**Kick-off: three-jaw pneumatic parallel gripper**

Machine builders who fit handling robots into assembly cells ask us for a gripper that centres round parts and holds them from outside or inside. They order from a catalogue, expect stock delivery and replace the unit whole. We plan 3,000 a year at a middle price.

**Work**
- Three jaws, 120° apart, moving together, 6 mm each.
- At 6 bar, with the grip point 50 mm above the jaw guides: 250 N per jaw closing, 280 N opening.
- Parts up to 3.8 kg, lifted at 1 g, friction 0.2, safety factor 2.
- Each jaw withstands 250 N along the gripper's axis and a static 24 N m about each axis.
- Opening or closing within 0.1 s. Repeat grips within 0.05 mm.
- At least 10 million cycles between greasings.

**Limits**
- Body, without the jaws, no more than 80 mm across; 120 mm from mounting face to jaw tips; 1.1 kg without fingers.
- Dry indoor cells, 5 to 60 °C. Filtered air at 2 to 8 bar; every part must bear 8 bar.

**It must fit**
- The robot plate: four M6 screws and two 5 mm dowels on a 40 mm circle.
- Existing fingers: two M5 screws per jaw, 10 mm apart, the upper one 5 mm below the tip, with 7 mm centring sleeves, on the inner or outer face.
- Two G1/8 pneumatic fittings to ISO 16030, on one side, 22 mm apart.
- Customers' magnetic switches for type 8 T-slots, with leads leaving toward the robot.

**Our shop**
We make pneumatic components, mostly by machining. Plastic mould tools must open straight, without slides. One fitter assembles each unit at a bench with a hand press, so nothing may need special alignment gear.

**Design reasoning**

**What the jaws must bear**

1. A 3.8 kg part lifted at 1 g needs 3.8 × 19.6 × 2 / 0.2 = 745 N of total grip. Three jaws at 250 N give 750 N, so each jaw must reach its full rating.

2. Two cases size the drive. In normal work three jaws share the force at 6 bar. In the worst case one jaw meets the work first at 8 bar and takes everything.

**One cylinder, three cranks**

3. One piston drives all three jaws, which centres the part. Three separate cylinders would need something else to keep them in step.

4. The bore is 50 mm with a 16 mm rod. At 6 bar it gives 1,178 N up (opening) and 1,057 N down (closing). The drive's ratio of 1.25 turns that into 491 and 440 N per jaw. I allow 13% for seals and cranks, an estimate to be tested. A finger tilts its jaw in the guide, and friction there takes more. With a friction of 0.1, a 50 mm finger, 24 mm of guided length when open, and the guide's reactions taken at its ends:
   - closing: 383 / (1 + 0.2 × 50/24) = 270 N
   - opening: 427 / (1 + 0.2 × 50/24) = 301 N

   A 40 mm bore with the same rod closes with only about 160 N.

5. Bell cranks turn the piston's 7.75 mm into 6.2 mm at the jaw, of which the drive's plays take a little. The alternative is a wedge at the same ratio, 38.7° to the axis. At a friction of 0.1 it passes on 1/tan(38.7° + 5.7°) = 1.02 instead of 1.25, a loss of 18%. A crank on a 5 mm pin loses about 3% at the pin.

6. The crank's arms reach 15 mm to the rod and 12 mm to the jaw at both ends of travel. They turn together, 14° each side of the middle, so the ratio stays at 1.25. Each round tip lies in a plain slot. A pinned joint would jam, because the jaw-side tip rises 0.39 mm at mid-stroke while the jaw runs straight.

7. With the whole 8 bar force of 1,571 N on one crank, its rod arm sees 6 × 1,571 × 4.7 / (8 × 5.6²) = 177 MPa, before the fillets' notch effect. Whether hardened sintered steel bears that for life isn't shown: its grade is to be chosen, and its fatigue strength set against the notched stress. 9,000 a year pay for a powder die.

**Guiding a jaw against a long finger**

8. Each jaw slides on a T-foot 14 mm wide and 35 mm long. The three tails are mitred so that they can meet in the middle. This leaves about 30 mm guided when closed and 24 mm when open.

9. Jaws are stainless steel 420, investment cast, hardened and ground on the guide faces. Casting forms the grooves, mitres and slot that would otherwise all be milled from solid.

10. The guide carrier is 7075-T6, hard anodised. Its slots have 0.07 mm of play; the coat takes 0.05 and leaves 0.02.

11. The jaw pries on the slot's mouth. Holes of 3 mm under the rails and 2 mm at the floor, 13 mm deep, round the corners there. They cost bearing width: 1.8 mm is left on each rail over that length.

12. Slots and crank openings nearly part the carrier into three. A body screw on each side of every slot holds its walls down.

**Air at both ends of the stroke**

13. Raised lands on the piston are the end stops. They keep gaps of 2.5 mm below and 1 mm above, so air reaches the piston's face from rest. A 2 mm drilling from each port opens at its gap, outside the seal's working track, and limits speed. I plan 125 mm/s, which is 62 ms a stroke.

14. The piston is turned acetal, which runs on the anodised bore and leaves no moulding line across the seal groove. It carries the ring magnet for the switches.

15. The housing is extruded 6061-T6. The die gives both switch slots over the full length, so leads leave at the base. The bore is blind, which leaves the mounting face closed. There is no wiring inside; two hoses are the whole supply.

**Where the cranks hang**

16. The jaws enter sideways through notches in the cap, so the cap goes on first. Crank pins in the carrier would be hidden behind the cap's skirt. The cylinder cover therefore carries the cranks on three arms, and the drive is finished outside the housing.

17. Six M4 × 70 screws clamp housing, cover and carrier. At 8 bar the piston, stopped against the cover, pushes with 1,571 N, or 262 N a screw. Tightening to 2 N m gives about 2 / (0.2 × 0.004) = 2,500 N each.

18. Cap and band are glass-filled polyamide. The cap snaps onto the carrier. Spring tabs on the band press both upward, and the band stays 0.2 mm clear of the housing, so the screws never load the cap's hooks.

**Making**

- Housing: extruded, sawn, turned, milled; bore fine bored, anodised and polished.
- Carrier and cover: turned from bar, then drilled and milled, hard anodised.
- Rod: stainless steel 420, turned, hardened on its seal track and groove, ground.
- Jaws and cranks: near-net blanks, finished by milling and grinding.
- Cap and band: straight-pull moulds. The cap's hooks sit under its notches, so the tool reaches them from above.
- Bought: seals, O-rings, magnet, dowels, screws, washer; for the box, two check valves, each with a hand vent.

**Assembling**

1. Fit seal, magnet and O-ring to the piston; screw it to the rod with threadlocker.
2. Slide the sealed cover down the rod. Lay in the cranks and press their pins to the shoulders.
3. Press the locating pin into the housing; lower the greased drive over it and push it to the floor.
4. Lay the band on the cover.
5. Snap the cap onto the carrier and push the greased jaws home.
6. Lower this head over the pin. The round crank tips find the jaws' slots.
7. Tighten the screws crosswise from the base with threadlocker. Cycle at 2 and 8 bar, and check for leaks.

For greasing, both hand vents are opened first, since the check valves can keep air under the piston and the screws hold the cover against it. Then the gripper comes off its plate, and the same six screws release the head with its jaws.

**Against the brief**

- Stroke, 6 mm per jaw: met at nominal sizes only. The plays at the rod's groove, the pivot and the jaw's slot take about 0.03 + 0.04 + 0.04 = 0.11 mm. At 60 °C the acetal piston outgrows the housing by 0.06 mm, which costs 0.05 mm at the jaw. That leaves 6.2 - 0.11 - 0.05 = 6.04 mm. The length tolerances of housing, cover and piston may thus take only 0.05 mm together; if they can't be held to that, the piston must be shorter still. A piston stroke of 7.5 mm would miss by 0.1 mm even when cool, so the piston is 0.25 mm shorter at its upper end than that stroke needs.
- Grip, 250 and 280 N: 270 and 301 N calculated at the worst end of travel. The guide's real reactions lie inside its ends and lower both figures. Spread linearly, they stand 16 mm apart and leave 236 and 263 N, a miss. The bore or the guided length must grow until that sum passes too; then this is to be tested. With a friction of 0.17, closing falls to about 186 N, so the grease matters.
- 3.8 kg part: missed with the grip. 745 N are needed, and three jaws closing with 236 N give 708 N. The larger bore or longer guides must mend this too; the rated 750 N leave almost no reserve beyond the safety factor.
- 250 N axial and 24 N m static: I estimate 335 MPa in the carrier against a yield near 460; to be tested.
- 0.1 s: 62 ms planned; to be tested.
- 0.05 mm repeat: to be tested. Each grip takes up the plays the same way.
- 10 million cycles between greasings: to be tested. The guides have no wipers, which suits dry cells only.
- Body 80 mm: met as drawn, 70.5 mm over the cap, which leaves 9.5 mm for the larger bore or longer guides; the open jaws reach out to radius 43. Height 120 mm: 107.5 mm as drawn, which leaves 12.5 mm for the thicker carrier; to be checked once that has its size.
- 1.1 kg: 920 g on estimate as drawn, or 960 g on a piece-by-piece sum. The thicker carrier, its taller jaws, the larger bore or longer guides and the valves must stay within the 140 g left; to be added up when they are chosen.
- 8 bar: missed. The carrier doesn't bear it by calculation, and the crank arm waits for its steel's grade; the other parts are to be tested. I estimate lasting life for the carrier up to a repeated 17.5 N m per jaw. A 50 mm finger at 8 bar can reach 20 N m, so life there must be shown by test. One jaw taking everything sees up to 1,571 × 1.25 × 0.05 = 98 N m, since friction can't be relied on to lighten it, and the carrier yields near 24 × 460 / 335 = 33 N m. It must grow thicker around its slots, and the jaws' grooves and the cap taller with it, until it bears both loads; the size has to be worked out, and costs height and weight.
- Plate, fingers, fittings, switch slots: met. Four M6 and two 5 mm dowel holes lie on 40 mm; each jaw has two M5, 10 mm apart and the upper 5 mm below the tip, with 7 mm sleeve seats on both faces; two G1/8 ports sit 22 mm apart on one flat; the type 8 slots are open at the base. Switching through the wall: to be tested.
- 2 bar and 5 to 60 °C: to be tested.
- Straight-pull moulds and bench assembly: met. Both moulds open along one axis, and the hand press only sets four pins, each to a shoulder.
- Middle price: not costed; to be done before release.

One danger remains: nothing in the gripper itself holds the grip when the air fails, and the part can fall on someone. Every gripper therefore ships with a pilot-operated check valve for each port. Each valve has a hand vent on the port's side, since the jaws then stay loaded and either chamber may hold the air. They lie in the box, and the instructions have the valves screwed straight into the ports, each piloted from the other port's hose. The type is still to be chosen, narrow enough for ports 22 mm apart; how long the valves hold is to be tested.

The model that follows still lacks the thicker carrier and the larger bore or longer guides. These, the stroke's tolerances, the crank's steel, the price and the valves' choice and test hold up its release.

design.py (build123d, millimetres) builds the pieces and their assembly, and ends with product, the parts list, where each made piece names the folder of its shop programs. Its other words: bodies: what moves as one, the first standing still; joins: how the copies of a body hold; joints: a tree, each at 0 in the pose drawn; flexible: thin and springy; stops: copies that meet at the end of a range; loops: pins that close a linkage; order: each copy with the way it comes from, and how far; show: about six seconds of the product at work; stands: false if it is held, hung or bolted down; mounted: what a wall, door or bench holds; along: threaded on before the wire is fixed; part_of: the larger machine; carries: the load of its use; yearly: how many are made in a year; spec: the ratings, loads, sizes and flows of such a product; drives: what moves each axis; tools: tool points with their payload.

FILE: design.py
"""Three-jaw pneumatic gripper, size 50: one piston rocks three bell cranks, which slide the jaws 6 mm each."""
import math

from build123d import *


# ---- The whole, jaws closed
stroke = 6.2  # the drive's plays take 0.11, the piston's growth at 60 C another 0.05
piston_stroke = 7.75
jaw_angles = (60, 180, 300)
port_angle = jaw_angles[1]
sector_angles = tuple(a - 60 for a in jaw_angles)
overall_h = 107.5
edge = 0.3
lead_in = 0.5
seal_ramp, seal_ramp_l = 0.6, 2  # 17 degrees where the seals enter the bore and ride onto the rod
drill_point, jig_drill_point = 140, 118
pitch = {4: 0.7, 5: 0.8, 6: 1, 8: 1.25}  # ISO metric coarse

# ---- Housing
housing_d, housing_h = 70, 56.3
band_gap = 0.2  # the band floats on its springs, so that the body screws never load the cap's hooks
band_z = housing_h + band_gap
register_d, register_depth = 67, 2.3  # takes the cover's flange, whose edge closes the sensor slots
deck_z = housing_h - register_depth
bore_d, floor_z, floor_r = 50, 14, 1.2  # H8, fine bored, and polished to Ra 0.3 after anodising
cover_seat_d, track_top_z, track_ramp_l = 52, 42.4, 1.8  # the bore widens to the cover's seat above the upper port's floor
sump_d, sump_depth = 15, 7.5  # room for the piston screw's head
sensor_angles = (port_angle + 60, port_angle - 60)
sensor_mouth, sensor_w, sensor_depth, sensor_lip = 5.3, 6.5, 5.2, 1.4  # T-slot for type 8 proximity switches
sensor_r, sensor_lip_r = 0.4, 0.25
flat_depth, flat_l, flat_z, flat_r = 1, 40, 27, 0.5
port_spacing = 22
port_zs = (flat_z - port_spacing / 2, flat_z + port_spacing / 2)  # the lower opens, the upper closes
port_face = housing_d / 2 - flat_depth
port_d, port_pitch, port_core_d = 9.728, 0.907, 8.8  # G1/8 to ISO 228
port_thread_l, port_depth = 6.6, 8  # blind, for pneumatic studs to ISO 16030
restrictor_d, restrictor_depth = 2, 10  # a drilling through each port's floor limits the jaws' speed
mount_pcd, mount_d, mount_thread_l, mount_depth = 40, 6, 9, 11  # four M6 for the adapter plate
mount_angles = (45, 135, 225, 315)
dowel_d, dowel_l, dowel_angles = 5, 7, (0, 180)  # 5 H8 for ISO 8734 dowels
ream_stock, ream_runout = 0.2, 1.5

# ---- Body screws and locating pin, through housing, cover and carrier
screw_pcd, screw_d, screw_l, screw_clear_d, screw_aside = 59, 4, 70, 4.5, 22
screw_angles = tuple(a + side * screw_aside for a in jaw_angles for side in (-1, 1))  # one holds down each wall of each T-slot
screw_cbore_d, screw_cbore_depth = 7.5, 5.5
screw_thread_l, screw_depth = 11, 13.5
locator_d, locator_l, locator_seat_l, locator_aside = 3, 24, 6, 14
locator_angle = sector_angles[0] + locator_aside  # in one of the cover's bays, beside the band's tab
locator_hole_d, locator_hole_l = 3.1, 7  # the spigots centre; the pin only clocks
press = 0.02  # under a dowel's size, reamed

# ---- Jaw
jaw_w, jaw_t, jaw_h = 14, 12, 36.5
jaw_face_r = 37
jaw_z = overall_h - jaw_h
jaw_l, tail_h, tail_r, mitre_gap = 35, 13.5, 1.5, 0.6  # the I-section runs on under the cap to the middle
foot_h, groove_h, neck_w, groove_r, shoulder_r = 7.5, 5, 7, 0.3, 0.6
heel_chamfer, jaw_edge = 1.5, 0.2
finger_d, finger_spacing, finger_drop = 5, 10, 5
finger_zs = (jaw_h - finger_drop, jaw_h - finger_drop - finger_spacing)
sleeve_d, sleeve_depth = 7, 1.6

# ---- Lever: 1.25 to 1; each one bears the whole piston force, as when one jaw meets the work first
pivot_r, pivot_z, rod_reach = 21.5, 61, 15
jaw_reach = rod_reach * stroke / piston_stroke
rod_arm, jaw_arm = math.hypot(rod_reach, piston_stroke / 2), math.hypot(jaw_reach, stroke / 2)
lever_swing = math.degrees(math.atan2(stroke / 2, jaw_reach))  # to each side of upright
lever_t, hub_d, rod_tip_d, jaw_tip_d, waist_share, nose_l = 8, 11.5, 5, 6, 0.56, 1.3
crotch_r, lever_r = 10, 1
tooling_d, tooling_x = 2.5, -7  # a hole on the arm's neutral axis, by which the lever is clocked and gripped
pivot_d, pivot_l = 5, 20
pivot_play, lever_play = 0.03, 0.04
slit_w = lever_t + 0.4
jaw_tip_r, jaw_tip_z = pivot_r - stroke / 2, pivot_z + jaw_reach
drive_slot_x, drive_slot_w, drive_slot_depth, drive_slot_lead = jaw_tip_r - jaw_face_r, jaw_tip_d + lever_play, 5.7, 0.9  # across the jaw's sole

# ---- Piston
piston_d, piston_h = bore_d - 0.5, 18.25  # acetal gains 0.17 on the bore at 60 C
piston_boss_d, lower_boss_h, upper_boss_h = 33, 2.5, 1  # the two end stops; they let air reach both faces
piston_recess_d, piston_recess_depth, piston_hub_h = 24.5, 5.5, 10
vent_w, vent_depth = 4, 1.5  # lets air under the middle of the seated piston
magnet_od, magnet_id, magnet_h, magnet_z, magnet_play, magnet_split = 49, 42, 3, 12.8, 0.2, 0.5
piston_seal_id, piston_seal_w, piston_groove_w, piston_groove_z = 41, 3, 3.2, 7.2
seal_squeeze = 0.3  # on each lip
stem_bore_d, stem_ring_cord, stem_gland_d, stem_gland_depth = 12, 1.5, 14.3, 2.1
hub_squeeze = 0.04  # collar and washer preload the hub before the washer seats on the stem; 8 bar puts 6.4 MPa on it
piston_screw_d, piston_screw_l = 8, 16
washer_id, washer_od, washer_t = 8.4, 21, 4  # DIN 7349

# ---- Rod
rod_d, rod_neck_d, rod_head_h, rod_root_r, neck_root_r = 16, 8.5, 4, 0.5, 1.2
collar_d, collar_h = 24, 2.5
rod_z = floor_z + piston_recess_depth + hub_squeeze
stem_d, stem_l = stem_bore_d - 0.05, piston_hub_h - hub_squeeze
rod_groove_w = rod_tip_d + lever_play
rod_groove_z = pivot_z - piston_stroke / 2 - rod_groove_w / 2 - rod_z
rod_l = rod_groove_z + rod_groove_w + rod_head_h
rod_thread_l, rod_hole_depth = 14.5, 18

# ---- Cylinder cover: the body screws clamp it between housing and carrier; its three arms carry the levers
spigot_play = 0.1  # hard anodising takes up 0.05
cover_z, carrier_z = floor_z + piston_h + piston_stroke, 66
cover_deck, cover_h = deck_z - cover_z, carrier_z - cover_z
cover_d, cover_flange_d = cover_seat_d - spigot_play, register_d - 0.2
cover_nose_d, cover_nose_h = 49, 4  # stands in the top of the bore, clear of its ramp
restrictor_zs = (floor_z + lower_boss_h / 2, cover_z - upper_boss_h / 2)  # each opens into the gap that the piston's stop leaves
cover_slit_z = pivot_z - hub_d / 2 - 0.25 - cover_z  # a lever laid on this floor is within its pin's lead-in
arm_w, bay_z, bay_r = 36, band_z + 0.5, 8.5  # the arms' flanks are square to the pins, for the press's anvil
pivot_way_d = 5.2
pilot_d, pilot_h = 30, 2.5  # centres the carrier
rod_play = 0.07
cover_ring_id, cover_ring_cord, cover_groove_d, cover_groove_w, cover_groove_z = 48, 2, 48.9, 2.7, 6
rod_seal_od, rod_seal_h, rod_gland_w, rod_gland_z = 22, 4, 4.5, 3.5

# ---- Guide carrier
guide_play = 0.07  # hard anodising takes up 0.05; the jaws are sorted to the 0.02 that is left
carrier_d = cover_flange_d
rail_gap = 0.4
carrier_h = jaw_z + foot_h + groove_h - rail_gap - carrier_z
guide_z = jaw_z - guide_play / 2 - carrier_z
guide_w, guide_h, guide_neck_w = jaw_w + guide_play, foot_h + guide_play, neck_w + 2 * groove_r
rail_relief_d, floor_relief_d, relief_l = 3, 2, 13  # round reliefs in the slots' corners at the mouth, where the jaw pries on them
rail_relief_in, rail_relief_drop = 0.3, 1  # set in from the corner, so that the rail stays thick
lever_way_w, lever_way_end, lever_way_r = lever_t + 0.8, 28.5, 2.2
rod_way_d, rod_way_top = 17, guide_z + 1
well_d, well_depth, well_r = 10, 4, 23
catch_z, catch_depth = 1.7, 0.6  # rebate for the cap's hooks

# ---- Band and cap
cap_d, cap_top_z, cap_wall, cap_r = 70.5, 86.5, 1.5, 0.8
band_h, band_id = 4.5, 67.3
tab_l, tab_w, tab_t, tab_z, toe_l = 10, 6, 0.9, 1.2, 1.2  # three leaf springs press band and cap up against the hooks
tab_preload = 0.4  # drawn free, so far into the bay's floor; 6 N in all
cap_z = band_z + band_h
cap_h = cap_top_z - cap_z
mould_draft = 0.5
notch_gap, notch_end_gap, notch_drop = 0.5, 0.7, 0.7
notch_w, notch_r, notch_z = jaw_w + 2 * notch_gap, jaw_face_r - jaw_t - notch_end_gap, jaw_z - notch_drop - cap_z
rib_t, rib_l, rib_r, root_r, peg_h, peg_d = 1, 5, 13, 0.5, 4, well_d - 0.4
hook_w, hook_bite, hook_land, hook_ramp = 10, 0.48, 0.6, 2.4  # the bite outlasts moulding scatter and swelling
hook_z, hook_overtravel = carrier_z + catch_z - cap_z, 0.25
rib_h = cap_top_z - cap_wall - carrier_z - carrier_h - hook_overtravel

ON_BASE = (Align.CENTER, Align.CENTER, Align.MIN)
FROM_LEFT = (Align.MIN, Align.CENTER)
FROM_BELOW = (Align.CENTER, Align.MIN)


def polar(r, angle, z=0):
    return (r * math.cos(math.radians(angle)), r * math.sin(math.radians(angle)), z)


def about_z(angles):
    return [Rot(0, 0, a) for a in angles]


def turned(*points):
    """A solid of revolution about z, from (radius, z) corners."""
    with BuildPart() as solid:
        with BuildSketch(Plane.XZ) as half:
            Polygon(*points, align=None)
        revolve(half.sketch, Axis.Z)
    return solid.part


def point_l(d, point=drill_point):
    return d / 2 / math.tan(math.radians(point / 2))


def drilled_hole(d, depth):
    return turned((0, 0), (d / 2 + edge, 0), (d / 2, edge), (d / 2, depth), (0, depth + point_l(d)))


def blind_hole(d, length, drill_d, depth):
    """The room of a tapped or reamed hole along +z, with its pilot and the drill's point."""
    return turned((0, 0), (d / 2, 0), (d / 2, length), (drill_d / 2, length), (drill_d / 2, depth), (0, depth + point_l(drill_d)))


def tapped_hole(d, length, depth):
    return blind_hole(d, length, d - pitch[d], depth)


def dowel_hole(d, fit, length):
    mouth = turned((0, 0), (d / 2 + edge, 0), (0, d / 2 + edge))
    return blind_hole(d + fit, length, d - ream_stock, length + ream_runout) + mouth


def sensor_slots():
    """What the extrusion die leaves out of the round section."""
    r = housing_d / 2
    with BuildSketch() as section:
        Circle(r)
        with Locations((sensor_lip - r, 0)):
            Rectangle(sensor_depth - sensor_lip, sensor_w, align=FROM_LEFT, mode=Mode.SUBTRACT)
        with Locations((-r, 0)):
            Rectangle(sensor_depth, sensor_mouth, mode=Mode.SUBTRACT)
        fillet(section.vertices().group_by(Axis.X)[1], sensor_lip_r)
        corners = section.vertices().filter_by_position(Axis.X, -r, 0).group_by(Axis.X)
        fillet(corners[0] + corners[-1], sensor_r)
    with BuildSketch() as slot:
        with Locations((-r, 0)):
            Rectangle(3 * sensor_depth, 2 * sensor_w)
        add(section.sketch, mode=Mode.SUBTRACT)
    with BuildSketch() as slots:
        with Locations(*about_z(a - 180 for a in sensor_angles)):
            add(slot.sketch)
    return slots.sketch


def make_housing():
    r, register, seat, bore = housing_d / 2, register_d / 2, cover_seat_d / 2, bore_d / 2
    with BuildPart() as housing:
        add(turned((0, 0), (r - edge, 0), (r, edge), (r, housing_h - edge), (r - edge, housing_h),
                   (register + edge, housing_h), (register, housing_h - edge), (register, deck_z),
                   (seat + seal_ramp, deck_z), (seat, deck_z - seal_ramp_l), (seat, track_top_z + track_ramp_l),
                   (bore, track_top_z), (bore, floor_z), (0, floor_z)))
        fillet(housing.edges().filter_by(GeomType.CIRCLE).sort_by_distance((bore, 0, floor_z))[0], floor_r)
        with Locations((0, 0, floor_z)):
            Hole(sump_d / 2, sump_depth)
        extrude(sensor_slots(), housing_h, dir=(0, 0, 1), mode=Mode.SUBTRACT)
        # Port flat and ports
        with BuildSketch(Plane.XZ):
            with Locations((-r, flat_z)):
                RectangleRounded(2 * flat_depth, flat_l, flat_r)
        extrude(amount=r, both=True, mode=Mode.SUBTRACT)
        with Locations(*[Plane(polar(port_face, port_angle, z), z_dir=polar(1, port_angle)) for z in port_zs]):
            CounterBoreHole(port_core_d / 2, port_d / 2, port_thread_l, port_depth)
        with Locations(*[Plane(polar(port_face, port_angle, z), z_dir=polar(1, port_angle)) for z in restrictor_zs]):
            Hole(restrictor_d / 2, restrictor_depth)
        # Base: mounting threads, dowel holes and the body screws' bores
        with Locations(*[polar(mount_pcd / 2, a) for a in mount_angles]):
            add(tapped_hole(mount_d, mount_thread_l, mount_depth), mode=Mode.SUBTRACT)
        with Locations(*[polar(mount_pcd / 2, a) for a in dowel_angles]):
            add(dowel_hole(dowel_d, 0, dowel_l), mode=Mode.SUBTRACT)
        with Locations(*[Plane(polar(screw_pcd / 2, a), z_dir=(0, 0, -1)) for a in screw_angles]):
            CounterBoreHole(screw_clear_d / 2, screw_cbore_d / 2, screw_cbore_depth)
        with Locations(Plane(polar(screw_pcd / 2, locator_angle, deck_z), z_dir=(0, 0, -1))):
            add(dowel_hole(locator_d, -press, locator_seat_l), mode=Mode.SUBTRACT)
    return housing.part


def corner_reliefs():
    """Mouth and diameter of the holes that run in along the four corners of each T-slot."""
    corners = ((guide_w / 2 - rail_relief_in, guide_z + guide_h - rail_relief_drop, rail_relief_d), (guide_w / 2, guide_z, floor_relief_d))
    return [(Plane(Vector(carrier_d / 2, side * y, z).rotate(Axis.Z, a), x_dir=(0, 0, 1), z_dir=polar(-1, a)), d)
            for y, z, d in corners for a in jaw_angles for side in (-1, 1)]


def make_guide_carrier():
    r, pilot, way = carrier_d / 2, (pilot_d - spigot_play) / 2, rod_way_d / 2
    with BuildPart() as carrier:
        add(turned((way, -pilot_h), (pilot - lead_in, -pilot_h), (pilot, lead_in - pilot_h), (pilot, 0),
                   (r - catch_depth, 0), (r - catch_depth, catch_z), (r, catch_z),
                   (r, carrier_h - lead_in), (r - lead_in, carrier_h), (0, carrier_h), (0, rod_way_top), (way, rod_way_top)))
        # Corner reliefs
        for mouth, d in corner_reliefs():
            with Locations(mouth):
                add(turned((0, 0), (d / 2, 0), (d / 2, relief_l), (0, relief_l + point_l(d, jig_drill_point))), mode=Mode.SUBTRACT)
        # T-slots for the jaws
        with BuildSketch(*[Plane.YZ.rotated((0, 0, a)) for a in jaw_angles]):
            with Locations((0, guide_z)):
                Rectangle(guide_w, guide_h, align=FROM_BELOW)
                Rectangle(guide_neck_w, carrier_h, align=FROM_BELOW)
        extrude(amount=housing_d / 2, mode=Mode.SUBTRACT)
        # Ways through which the levers reach the jaws
        with BuildSketch(Plane.XY.offset(-pilot_h)):
            with PolarLocations(lever_way_end / 2, len(jaw_angles), jaw_angles[0]):
                RectangleRounded(lever_way_end, lever_way_w, lever_way_r)
        extrude(amount=pilot_h + guide_z, mode=Mode.SUBTRACT)
        # Wells for the cap's pegs, threads for the body screws, a hole for the locating pin
        with Locations(*[polar(well_r, a, carrier_h) for a in sector_angles]):
            Hole(well_d / 2, well_depth)
        with Locations(*[polar(screw_pcd / 2, a) for a in screw_angles]):
            add(tapped_hole(screw_d, screw_thread_l, screw_depth), mode=Mode.SUBTRACT)
        with Locations(polar(screw_pcd / 2, locator_angle)):
            add(drilled_hole(locator_hole_d, locator_hole_l), mode=Mode.SUBTRACT)
    return carrier.part


def jaw_body(stock=0):
    """Post and grooved slide, with stock on the faces that are machined. Origin: under the middle of the outer face."""
    top, inner, tail, half = jaw_h + stock, -jaw_t - stock, tail_h + stock, jaw_w / 2 + stock
    with BuildPart() as body:
        with BuildSketch(Plane.XZ) as side:
            Polygon((stock, -stock), (stock, top), (inner, top), (inner, tail), (-jaw_l, tail), (-jaw_l, -stock), align=None)
            fillet(side.vertices().sort_by_distance((inner, tail))[0], tail_r - stock)
        extrude(amount=half, both=True)
        uprights = body.edges().filter_by(Axis.Z).sort_by(Axis.X)[2:]
        chamfer(uprights + body.edges().group_by(Axis.Z)[-1], jaw_edge + 2 * stock)
        # Mitres at which the three tails pass each other; they lead the jaw in and end its way
        with BuildSketch():
            for a in (-60, 60):
                with Locations(Pos(-jaw_face_r, 0) * Rot(0, 0, a) * Pos(0, math.copysign(jaw_w - mitre_gap, a) / 2)):
                    Rectangle(jaw_l, jaw_w)
        extrude(amount=jaw_h, both=True, mode=Mode.SUBTRACT)
        chamfer(body.edges().group_by(Axis.Z)[0].sort_by(Axis.X)[:3], edge + stock)
        # The heel's chamfer; the slot for the lever's tip
        with BuildSketch(Plane.XZ):
            Rectangle(jaw_t, heel_chamfer * math.sqrt(2), rotation=45)
            with Locations((drive_slot_x, 0)):
                SlotOverall(2 * (drive_slot_depth - stock), drive_slot_w - 2 * stock, rotation=90)
                RegularPolygon(drive_slot_w / 2 + drive_slot_lead, 4)
        extrude(amount=jaw_w, both=True, mode=Mode.SUBTRACT)
        # Guide grooves; the lower flank is the ground bearing face
        with BuildSketch(Plane.YZ) as grooves:
            with Locations((jaw_w / 2, foot_h + stock), (-jaw_w / 2, foot_h + stock)):
                Rectangle(jaw_w - neck_w, groove_h - stock, align=FROM_BELOW)
            fillet(grooves.vertices().group_by(Axis.Y)[0], groove_r)
            fillet(grooves.vertices().group_by(Axis.Y)[-1], shoulder_r)
        extrude(amount=jaw_l, both=True, mode=Mode.SUBTRACT)
    return body.part


def make_jaw():
    with BuildPart() as jaw:
        add(jaw_body())
        faces = [Plane((x, 0, z), z_dir=(way, 0, 0)) for x, way in ((0, 1), (-jaw_t, -1)) for z in finger_zs]
        with Locations(*faces):
            CounterSinkHole(sleeve_d / 2, sleeve_d / 2 + jaw_edge, sleeve_depth, 90)
            Hole(finger_d / 2, jaw_t)
    return jaw.part


def lever_arm(length, tip_d):
    """One arm along +x: tangent to the hub, and tapering into its tip."""
    waist = Vector(length, waist_share * tip_d / 2)
    x, y, _ = polar(hub_d / 2, math.degrees(math.atan2(waist.Y, waist.X) + math.acos(hub_d / 2 / waist.length)))
    with BuildSketch() as arm:
        Polygon((0, 0), (x, -y), (waist.X, -waist.Y), (waist.X, waist.Y), (x, y), align=None)
    return arm.sketch


def lever_outline(stock=0):
    """The bell crank about its pivot: the rod's round tip toward -x, the jaw's toward +y; both with stock for finishing."""
    tips = (((-rod_arm, 0), rod_tip_d), ((0, jaw_arm), jaw_tip_d))
    with BuildSketch() as outline:
        Circle(hub_d / 2)
        add(lever_arm(rod_arm, rod_tip_d), rotation=180)
        add(lever_arm(jaw_arm, jaw_tip_d), rotation=90)
        fillet(outline.vertices().sort_by_distance((-hub_d / 2, hub_d / 2))[0], crotch_r)
        for centre, tip_d in tips:
            with Locations(centre):
                Circle(tip_d / 2 + stock)
            on_tip = outline.vertices().filter_by(lambda v: (Vector(v) - centre).length < tip_d / 2 + stock + 0.01)
            fillet(on_tip.sort_by_distance((0, 0))[:2], lever_r)
        # The nose is cut back to clear the rod's neck
        with Locations((-rod_arm - nose_l - rod_tip_d, 0)):
            Rectangle(rod_tip_d, hub_d, align=FROM_LEFT, mode=Mode.SUBTRACT)
        fillet(outline.vertices().group_by(Axis.X)[0], lever_r)
    return outline.sketch


def make_lever():
    with BuildPart() as lever:
        extrude(lever_outline(), lever_t / 2, both=True)
        with Locations(Plane((0, 0, -lever_t / 2), z_dir=(0, 0, -1))):
            CounterSinkHole((pivot_d + pivot_play) / 2, pivot_d / 2 + edge, lever_t, 90)
        with Locations((tooling_x, 0)):
            Hole(tooling_d / 2)
    return lever.part


def make_piston():
    r, boss, recess, stem, gland = piston_d / 2, piston_boss_d / 2, piston_recess_d / 2, stem_bore_d / 2, stem_gland_d / 2
    low, high = lower_boss_h, piston_h - upper_boss_h
    hub_low, hub_high = piston_recess_depth, piston_recess_depth + piston_hub_h
    with BuildPart() as piston:
        add(turned((recess, 0), (boss, 0), (boss, low), (r - lead_in, low), (r, low + lead_in),
                   (r, high - lead_in), (r - lead_in, high), (boss, high), (boss, piston_h),
                   (recess + edge, piston_h), (recess, piston_h - edge), (recess, hub_high), (gland + edge, hub_high), (gland, hub_high - edge),
                   (gland, hub_high - stem_gland_depth), (stem, hub_high - stem_gland_depth), (stem, hub_low + edge), (stem + edge, hub_low), (recess, hub_low)))
        with BuildSketch(Plane.XZ):
            with Locations((magnet_id / 2, magnet_z)):
                Rectangle(r, magnet_h + magnet_play, align=Align.MIN)
            with Locations((piston_seal_id / 2, piston_groove_z)):
                Rectangle(r, piston_groove_w, align=Align.MIN)
        revolve(axis=Axis.Z, mode=Mode.SUBTRACT)
        Box(piston_d, vent_w, vent_depth, align=ON_BASE, mode=Mode.SUBTRACT)
    return piston.part


def make_piston_rod():
    r, stem, neck, collar = (rod_d - rod_play) / 2, stem_d / 2, rod_neck_d / 2, collar_d / 2
    low, high, shoulder = rod_groove_z, rod_groove_z + rod_groove_w, stem_l + collar_h
    with BuildPart() as rod:
        with BuildSketch(Plane.XZ) as half:
            Polygon((0, 0), (stem - lead_in, 0), (stem, 2 * lead_in), (stem, stem_l),
                    (collar - edge, stem_l), (collar, stem_l + edge), (collar, shoulder - edge), (collar - edge, shoulder), (r, shoulder),
                    (r, low - seal_ramp_l), (r - seal_ramp, low), (neck, low), (neck, high), (r - edge, high), (r, high + edge),
                    (r, rod_l - seal_ramp_l), (r - seal_ramp, rod_l), (0, rod_l), align=None)
            fillet([half.vertices().sort_by_distance(root)[0] for root in ((stem, stem_l), (r, shoulder))], rod_root_r)
            fillet([half.vertices().sort_by_distance(root)[0] for root in ((neck, low), (neck, high))], neck_root_r)
        revolve(axis=Axis.Z)
        add(tapped_hole(piston_screw_d, rod_thread_l, rod_hole_depth), mode=Mode.SUBTRACT)
    return rod.part


def make_cylinder_cover():
    r, nose, flange, pilot, bore = cover_d / 2, cover_nose_d / 2, cover_flange_d / 2, pilot_d / 2, rod_d / 2
    with BuildSketch() as bay:
        with Locations((arm_w / 2 / math.sin(math.radians(60)), 0)):
            Polygon((0, 0), polar(flange, -60)[:2], polar(flange, 60)[:2], align=None)
        fillet(bay.vertices().sort_by(Axis.X)[0], bay_r)
    with BuildPart() as cover:
        add(turned((bore + edge, 0), (nose - lead_in, 0), (nose, lead_in), (nose, cover_nose_h), (r - lead_in, cover_nose_h), (r, cover_nose_h + lead_in),
                   (r, cover_deck), (flange - lead_in, cover_deck), (flange, cover_deck + lead_in), (flange, cover_h - lead_in), (flange - lead_in, cover_h),
                   (pilot + lead_in, cover_h), (pilot, cover_h - lead_in), (pilot, cover_deck),
                   (bore + lead_in, cover_deck), (bore, cover_deck - lead_in), (bore, edge)))
        with BuildSketch(Plane.XZ):
            with Locations((cover_groove_d / 2, cover_groove_z)):
                Rectangle(r, cover_groove_w, align=Align.MIN)
        revolve(axis=Axis.Z, mode=Mode.SUBTRACT)
        with Locations((0, 0, rod_gland_z)):
            Cylinder(rod_seal_od / 2, rod_gland_w, align=ON_BASE, mode=Mode.SUBTRACT)
        # Bays between the arms, and holes for the body screws and the locating pin
        with BuildSketch(Plane.XY.offset(bay_z - cover_z)):
            with Locations(*about_z(sector_angles)):
                add(bay.sketch)
        extrude(amount=cover_h, mode=Mode.SUBTRACT)
        with Locations(*[polar(screw_pcd / 2, a, cover_h) for a in screw_angles]):
            Hole(screw_clear_d / 2)
        with Locations(polar(screw_pcd / 2, locator_angle, cover_deck)):
            add(drilled_hole(locator_hole_d, cover_h), mode=Mode.SUBTRACT)
        # A slit for each lever, crossed by its pivot pin's hole: a guide in front, a shoulder and a way for a pin punch behind
        flank = [(slit_w / 2, cover_slit_z), (slit_w / 2, cover_h - lead_in), (slit_w / 2 + lead_in, cover_h)]
        with BuildSketch(*[Plane.YZ.rotated((0, 0, a)) for a in jaw_angles]):
            Polygon(*flank, *[(-y, z) for y, z in flank[::-1]], align=None)
        extrude(amount=housing_d / 2, mode=Mode.SUBTRACT)
        with Locations(*[s * Pos(pivot_r, arm_w / 2, pivot_z - cover_z) * Rot(90, 0, 0) for s in about_z(jaw_angles)]):
            add(drilled_hole(pivot_way_d, (arm_w - pivot_l) / 2), mode=Mode.SUBTRACT)
            add(blind_hole(pivot_d - press, (arm_w + pivot_l) / 2, pivot_d - ream_stock, arm_w), mode=Mode.SUBTRACT)
    return cover.part


def drafted(height):
    return height * math.tan(math.radians(mould_draft))


def cap_skin():
    with BuildPart() as skin:
        Cone(cap_d / 2, cap_d / 2 - drafted(cap_h), cap_h, align=ON_BASE)
        fillet(skin.edges().sort_by(Axis.Z)[-1], cap_r)
    return skin.part


def cap_room():
    """The hollow under the cap, less the ribs that stop it on the carrier and the pegs that clock it"""
    r, roof = cap_d / 2 - cap_wall, cap_h - cap_wall
    peg, lean = peg_d / 2, 2 * drafted(peg_h)
    with BuildPart() as room:
        Cone(r, r - drafted(roof), roof, align=ON_BASE)
        with BuildSketch(Plane.XY.offset(roof)):
            with PolarLocations(rib_r, len(sector_angles), sector_angles[0]):
                SlotCenterToCenter(rib_l, rib_t)
        extrude(amount=-rib_h, mode=Mode.SUBTRACT)
        with Locations(*[polar(well_r, a, roof) for a in sector_angles]):
            add(turned((peg, 0), (peg - rib_t, 0), (peg - rib_t + lean, -peg_h), (peg - lean - edge, -peg_h),
                       (peg - lean, lead_in - peg_h)), mode=Mode.SUBTRACT)
        fillet(room.edges().group_by(Axis.Z)[-1], root_r)
    return room.part


def cap_notches():
    with BuildPart() as notches:
        with BuildSketch(Plane.XY.offset(notch_z)):
            with PolarLocations(notch_r, len(jaw_angles), jaw_angles[0]):
                Rectangle(jaw_t, notch_w, align=FROM_LEFT)
        extrude(amount=cap_h, taper=-mould_draft)
    return notches.part


def make_cap():
    wall, tip = cap_d / 2 - cap_wall, carrier_d / 2 - hook_bite
    with BuildPart() as hook:  # one under each notch, which is its window in the mould
        add(turned((wall, hook_z), (tip, hook_z), (tip, hook_z - hook_land), (wall, hook_z - hook_land - hook_ramp)))
        with Locations((-wall, 0, 0)):
            Box(hook_w, hook_w, cap_h, mode=Mode.INTERSECT)
    with BuildPart() as cap:
        add(cap_skin())
        add(cap_room(), mode=Mode.SUBTRACT)
        add(cap_notches(), mode=Mode.SUBTRACT)
        with Locations(*about_z(a - 180 for a in jaw_angles)):
            add(hook.part)
    return cap.part


def make_band():
    r, bore, lean = cap_d / 2, band_id / 2, drafted(band_h)
    root, tip, toe_z = (r + bore) / 2, bore - tab_l, bay_z - band_z - tab_preload
    with BuildPart() as band:
        add(turned((bore + edge, 0), (r, 0), (r - lean, band_h), (bore + lean, band_h), (bore, tab_z)))
        with BuildSketch(*[Plane.XZ.rotated((0, 0, a)) for a in sector_angles]):
            Polygon((root, tab_z), (root, tab_z + tab_t), (tip, tab_z + tab_t), (tip, toe_z), (tip + tab_t, toe_z), (tip + toe_l, tab_z), align=None)
        extrude(amount=tab_w / 2, both=True)
    return band.part


# ---- Bought parts
def make_socket_screw(d, length):
    head_d, key = {4: (7, 3), 8: (13, 6)}[d]  # ISO 4762
    with BuildPart() as screw:
        add(turned((0, -length), (d / 2 - lead_in, -length), (d / 2, lead_in - length), (d / 2, 0),
                   (head_d / 2, 0), (head_d / 2, 0.9 * d), (head_d / 2 - 0.1 * d, d), (0, d)))
        with BuildSketch(Plane.XY.offset(d)):
            RegularPolygon(key / 2, 6, major_radius=False)
        extrude(amount=-0.55 * d, mode=Mode.SUBTRACT)
    return screw.part


def make_dowel(d, length):
    with BuildPart() as dowel:
        Cylinder(d / 2, length, align=ON_BASE)
        chamfer(dowel.edges().filter_by(GeomType.CIRCLE), d / 10)
    return dowel.part


def make_ring(bore, outside, height):
    with BuildPart() as ring:
        Cylinder(outside / 2, height, align=ON_BASE)
        Hole(bore / 2)
    return ring.part


def make_magnet_ring():
    with BuildPart() as magnet:
        add(make_ring(magnet_id, magnet_od, magnet_h))
        with Locations((magnet_od / 2, 0, 0)):
            Box(magnet_id, magnet_split, magnet_h, align=ON_BASE, mode=Mode.SUBTRACT)
    return magnet.part


def make_o_ring(bore, cord):
    with BuildPart() as ring:
        Torus((bore + cord) / 2, cord / 2)
    return ring.part


def make_piston_seal():
    """Double-acting, two beads on a waist; drawn unsqueezed."""
    depth = (bore_d - piston_seal_id) / 2 + 2 * seal_squeeze
    middle = (bore_d + piston_seal_id) / 4
    with BuildPart() as seal:
        with BuildSketch(Plane.XZ):
            with Locations((middle, 0)):
                Rectangle(depth - piston_seal_w, 0.8 * piston_seal_w)
                with GridLocations(depth - piston_seal_w, 0, 2, 1):
                    Circle(piston_seal_w / 2)
        revolve(axis=Axis.Z)
    return seal.part


def make_rod_seal():
    """U-ring, lips down toward the pressure; drawn unsqueezed."""
    inner, outer, lip = rod_d / 2, rod_seal_od / 2, rod_seal_h / 4
    with BuildPart() as seal:
        add(turned((inner, 0), (inner + lip, 0), ((inner + outer) / 2, 2 * lip), (outer - lip, 0), (outer, 0),
                   (outer + seal_squeeze, lip), (outer, rod_seal_h), (inner, rod_seal_h), (inner - seal_squeeze, lip)))
    return seal.part


if __name__ == "__main__":
    jaw, lever = make_jaw(), make_lever()
    pivot_pin, body_screw = make_dowel(pivot_d, pivot_l), make_socket_screw(screw_d, screw_l)
    stations, across, flipped = about_z(jaw_angles), Rot(90, 0, 0), Rot(180, 0, 0)
    assembly = Compound(children=[
        Location((0, 0, 0)) * make_housing(),  # Housing-1
        Location((0, 0, carrier_z)) * make_guide_carrier(),  # Guide carrier-1
        Location((0, 0, cover_z)) * make_cylinder_cover(),  # Cylinder cover-1
        Location((0, 0, band_z)) * make_band(),  # Band-1
        Location((0, 0, cap_z)) * make_cap(),  # Cap-1
        Location((0, 0, floor_z)) * make_piston(),  # Piston-1
        Location((0, 0, rod_z)) * make_piston_rod(),  # Piston rod-1
        *[s * Pos(jaw_face_r, 0, jaw_z) * jaw for s in stations],  # Jaw
        *[s * Pos(pivot_r, 0, pivot_z) * across * Rot(0, 0, lever_swing) * lever for s in stations],  # Lever
        *[s * Pos(pivot_r, pivot_l / 2, pivot_z) * across * pivot_pin for s in stations],  # Pivot pin
        *[Location(polar(screw_pcd / 2, a, screw_cbore_depth)) * flipped * body_screw for a in screw_angles],  # Body screw
        Location(polar(screw_pcd / 2, locator_angle, deck_z - locator_seat_l)) * make_dowel(locator_d, locator_l),  # Locating pin-1
        Location((0, 0, rod_z - washer_t)) * flipped * make_socket_screw(piston_screw_d, piston_screw_l),  # Piston screw-1
        Location((0, 0, rod_z - washer_t)) * make_ring(washer_id, washer_od, washer_t),  # Piston washer-1
        Location((0, 0, floor_z + magnet_z)) * make_magnet_ring(),  # Magnet ring-1
        Location((0, 0, floor_z + piston_groove_z + piston_groove_w / 2)) * make_piston_seal(),  # Piston seal-1
        Location((0, 0, cover_z + rod_gland_z + rod_gland_w - rod_seal_h)) * make_rod_seal(),  # Rod seal-1
        Location((0, 0, cover_z + cover_groove_z + cover_groove_w / 2)) * make_o_ring(cover_ring_id, cover_ring_cord),  # Cover O-ring-1
        Location((0, 0, rod_z + stem_l - stem_gland_depth + stem_ring_cord / 2)) * make_o_ring(stem_bore_d, stem_ring_cord),  # Rod O-ring-1
    ])

# ---- Ratings
working_bar, most_bar = 6, 8
piston_area = math.pi / 4 * bore_d ** 2  # 1178 N opening at 6 bar; less the rod, 1057 N closing
grip_open, grip_close, jaw_axial_load = 280, 250, 250  # N on each jaw
jaw_moment = 24000  # N mm on each guide, static
finger_tip_z = jaw_z + foot_h / 2 + jaw_moment / grip_close
rated_push, peak_push = (round(piston_area * bar / 10) for bar in (working_bar, most_bar))
numbered = list(enumerate(jaw_angles, 1))
body_screws = [f"Body screw-{n}" for n, a in enumerate(screw_angles, 1)]

# Supply: air at 2 to 8 bar from the host's 5/2 valve. The ports' drillings limit the speed, and exhaust throttles may lower it. There is no electric part inside; the user's slot switches read the magnet.
# Grease: NLGI 2 with PTFE on guides, lever tips, pivots, bore, rod and seals at assembly; the guides again every 10 million cycles.
product = {
    "name": "Three-jaw pneumatic gripper, size 50",
    "yearly": 3000,
    "pieces": {
        # "aluminium" is a natural hard anodised finish
        "Housing": {"folder": "housing", "material": "aluminium 6061-T6", "finish": "aluminium"},
        "Guide carrier": {"folder": "guide_carrier", "material": "aluminium 7075-T6", "finish": "aluminium"},
        "Cylinder cover": {"folder": "cylinder_cover", "material": "aluminium 6061-T6", "finish": "aluminium"},
        "Band": {"folder": "band", "material": "PA6-GF30", "finish": "#2590dc plastic", "flexible": True},
        "Cap": {"folder": "cap", "material": "PA6-GF30", "finish": "#2b2b2b plastic"},
        "Piston": {"folder": "piston", "material": "acetal (POM)", "finish": "white plastic"},
        "Piston rod": {"folder": "piston_rod", "material": "stainless steel 420", "finish": "stainless steel"},
        "Jaw": {"folder": "jaw", "material": "stainless steel 420", "finish": "stainless steel"},
        "Lever": {"folder": "lever", "material": "sintered steel", "finish": "blackened steel"},
        "Pivot pin": {"bought": f"hardened dowel pin ISO 8734 {pivot_d}x{pivot_l}", "material": "bearing steel 100Cr6", "finish": "steel"},
        "Locating pin": {"bought": f"ISO2338 {locator_d}x{locator_l}"},
        "Body screw": {"bought": f"ISO4762 M{screw_d}x{screw_l}", "material": "stainless steel 304", "finish": "stainless steel"},
        "Piston screw": {"bought": f"ISO4762 M{piston_screw_d}x{piston_screw_l}", "material": "stainless steel 304", "finish": "stainless steel"},
        "Piston washer": {"bought": f"heavy washer DIN 7349 {washer_id} x {washer_od} x {washer_t}", "material": "stainless steel 304", "finish": "stainless steel"},
        "Magnet ring": {"bought": "split piston magnet ring 49 x 42 x 3, rubber-bonded ferrite", "material": "rubber NBR", "finish": "#4a3c34 rubber", "grams": 5.4},
        "Piston seal": {"bought": "double-acting pneumatic piston seal 50 x 41 x 3, NBR", "material": "rubber NBR", "finish": "black rubber"},
        "Rod seal": {"bought": "pneumatic rod lip seal 16 x 22 x 4, NBR", "material": "rubber NBR", "finish": "black rubber"},
        "Cover O-ring": {"bought": f"ORING {cover_ring_id}x{cover_ring_cord}", "material": "rubber NBR"},
        "Rod O-ring": {"bought": f"ORING {stem_bore_d}x{stem_ring_cord}", "material": "rubber NBR"},
    },
    "bodies": {
        "housing": ["Housing-1"],
        "piston": ["Piston-1", "Piston rod-1", "Piston screw-1", "Piston washer-1", "Magnet ring-1", "Piston seal-1", "Rod O-ring-1"],
        **{f"lever {n}": [f"Lever-{n}"] for n, a in numbered},
        **{f"jaw {n}": [f"Jaw-{n}"] for n, a in numbered},
    },
    "joints": [
        {"name": "piston", "type": "slide", "on": "housing", "moves": "piston", "at": [0, 0, cover_z], "axis": [0, 0, 1], "range": [0, piston_stroke]},
        *[{"name": f"lever {n}", "type": "hinge", "on": "housing", "moves": f"lever {n}", "at": polar(pivot_r, a, pivot_z),
           "axis": polar(1, a + 90), "range": [0, 2 * lever_swing]} for n, a in numbered],
        *[{"name": f"jaw {n}", "type": "slide", "on": "housing", "moves": f"jaw {n}", "at": polar(pivot_r, a, jaw_z + foot_h / 2),
           "axis": polar(1, a), "range": [0, stroke]} for n, a in numbered],
    ],
    "loops": [
        *[{"between": ["piston", f"lever {n}"], "type": "slot", "at": polar(pivot_r - rod_reach, a, pivot_z - piston_stroke / 2),
           "axis": polar(1, a + 90), "along": polar(1, a)} for n, a in numbered],
        *[{"between": [f"jaw {n}", f"lever {n}"], "type": "slot", "at": polar(jaw_tip_r, a, jaw_tip_z),
           "axis": polar(1, a + 90), "along": [0, 0, 1]} for n, a in numbered],
    ],
    "stops": [
        {"joint": "piston", "at": 0, "between": ["Piston-1", "Housing-1"]},
        {"joint": "piston", "at": piston_stroke, "between": ["Piston-1", "Cylinder cover-1"]},
    ],
    # The forces are those of opening, before friction; closing gives 1057 and 1410 N
    "drives": [{"joint": "piston", "by": ["Housing-1", "Piston-1"], "rated": rated_push, "peak": peak_push, "speed": 125, "brake": False}],
    # Payload, shared by the jaws: 750 N of grip with a safety factor of 2, at rest with a friction of 0.1, or lifting at 1 g with 0.2 (serrated fingers)
    "tools": [{"on": f"Jaw-{n}", "at": polar(jaw_face_r - jaw_t, a, jaw_z + sum(finger_zs) / 2), "payload_kg": 1.3} for n, a in numbered],
    "joins": [
        ["Locating pin-1", "Housing-1", "press"],
        ["Cap-1", "Guide carrier-1", "snap"],
        ["Piston screw-1", "Piston rod-1", "glue"],  # tightened to 12 N m, with medium threadlocker
        *[[screw, "Guide carrier-1", "glue"] for screw in body_screws],  # tightened to 2 N m, with medium threadlocker
        *[[f"Pivot pin-{n}", "Cylinder cover-1", "press"] for n, a in numbered],
    ],
    "order": [
        {"put": ["Housing-1"]},
        {"put": ["Locating pin-1"], "from": [0, 0, 1], "travel": 15},
        {"group": "drive", "steps": [
            {"put": ["Piston-1"]},
            {"put": ["Piston seal-1"], "from": [0, 0, -1], "travel": 15},
            {"put": ["Magnet ring-1"], "from": [0, 0, 1], "travel": 15},
            {"put": ["Rod O-ring-1"], "from": [0, 0, 1], "travel": 15},
            {"put": ["Piston rod-1"], "from": [0, 0, 1], "travel": 20},
            {"put": ["Piston washer-1"], "from": [0, 0, -1], "travel": 20},
            {"put": ["Piston screw-1"], "from": [0, 0, -1], "travel": 25},
            {"group": "cover", "steps": [
                {"put": ["Cylinder cover-1"]},
                {"put": ["Rod seal-1"], "from": [0, 0, -1], "travel": 12},
                {"put": ["Cover O-ring-1"], "from": [0, 0, -1], "travel": 12}]},
            {"put": ["@cover"], "from": [0, 0, 1], "travel": 30},
            *[step for n, a in numbered for step in (  # each pin is pressed to its shoulder with the far flank of its arm on the anvil
                {"put": [f"Lever-{n}"], "path": [polar(5, a), [0, 0, 25]]},
                {"put": [f"Pivot pin-{n}"], "from": polar(1, a + 90), "travel": 45})]]},
        {"put": ["@drive"], "from": [0, 0, 1], "travel": 70},  # over the locating pin; the rod is then pushed down until the piston stands on the floor
        {"put": ["Band-1"], "from": [0, 0, 1], "travel": 25},
        {"group": "head", "steps": [  # the cap's skirt is closed under the notches, so the cap goes on before the jaws
            {"put": ["Guide carrier-1"]},
            {"put": ["Cap-1"], "from": [0, 0, 1], "travel": 30},
            *[{"put": [f"Jaw-{n}"], "from": polar(1, a), "travel": 40} for n, a in numbered]]},  # pushed home; the grease keeps them there
        {"put": ["@head"], "from": [0, 0, 1], "travel": 30},  # piston and jaws at their closed stops; a round tip draws in a jaw that is 2 off
        {"put": body_screws, "from": [0, 0, -1], "travel": 70},
    ],
    "show": [
        {"move": {"piston": piston_stroke}, "seconds": 1.5},
        {"move": {"piston": 0}, "seconds": 1.5},
        *[{"move": {"piston": to}, "seconds": 0.75} for to in (piston_stroke, 0) * 2],
    ],
    "carries": [{"on": [f"Jaw-{n}"], "newtons": jaw_axial_load} for n, a in numbered],
    "stands": False,
    "mounted": ["Housing-1"],
    "part_of": "handling robot",
    "spec": {
        "size": [None, None, overall_h],
        "grams": 920,
        "mates": [["Housing-1", "G1/8"], ["Housing-1", f"PCD {mount_pcd}"], ["Housing-1", f"M{mount_d}"], ["Jaw-1", f"M{finger_d}"]],
        "work": [{"drive": "piston", "by": "fluid", "out": f"jaw {n}", "travel": stroke, "newtons": grip_open, "rated": rated_push} for n, a in numbered],
        "loads": [{"in": "Housing-1", "bar": most_bar}, {"joint": "piston", "newtons": peak_push},
                  *[{"on": f"Jaw-{n}", "newtons": grip_close, "way": polar(1, a), "at": polar(jaw_face_r - jaw_t, a, finger_tip_z)} for n, a in numbered]],
        # Each passage ends in its chamber, and exhausts back through its own port
        "flows": [{"of": "air", "bar": most_bar, "in": polar(port_face - 1, port_angle, z), "out": polar(bore_d / 2 - 2, port_angle, chamber_z), "bore": 2}
                  for z, chamber_z in zip(port_zs, (floor_z, port_zs[1]))],
    },
}
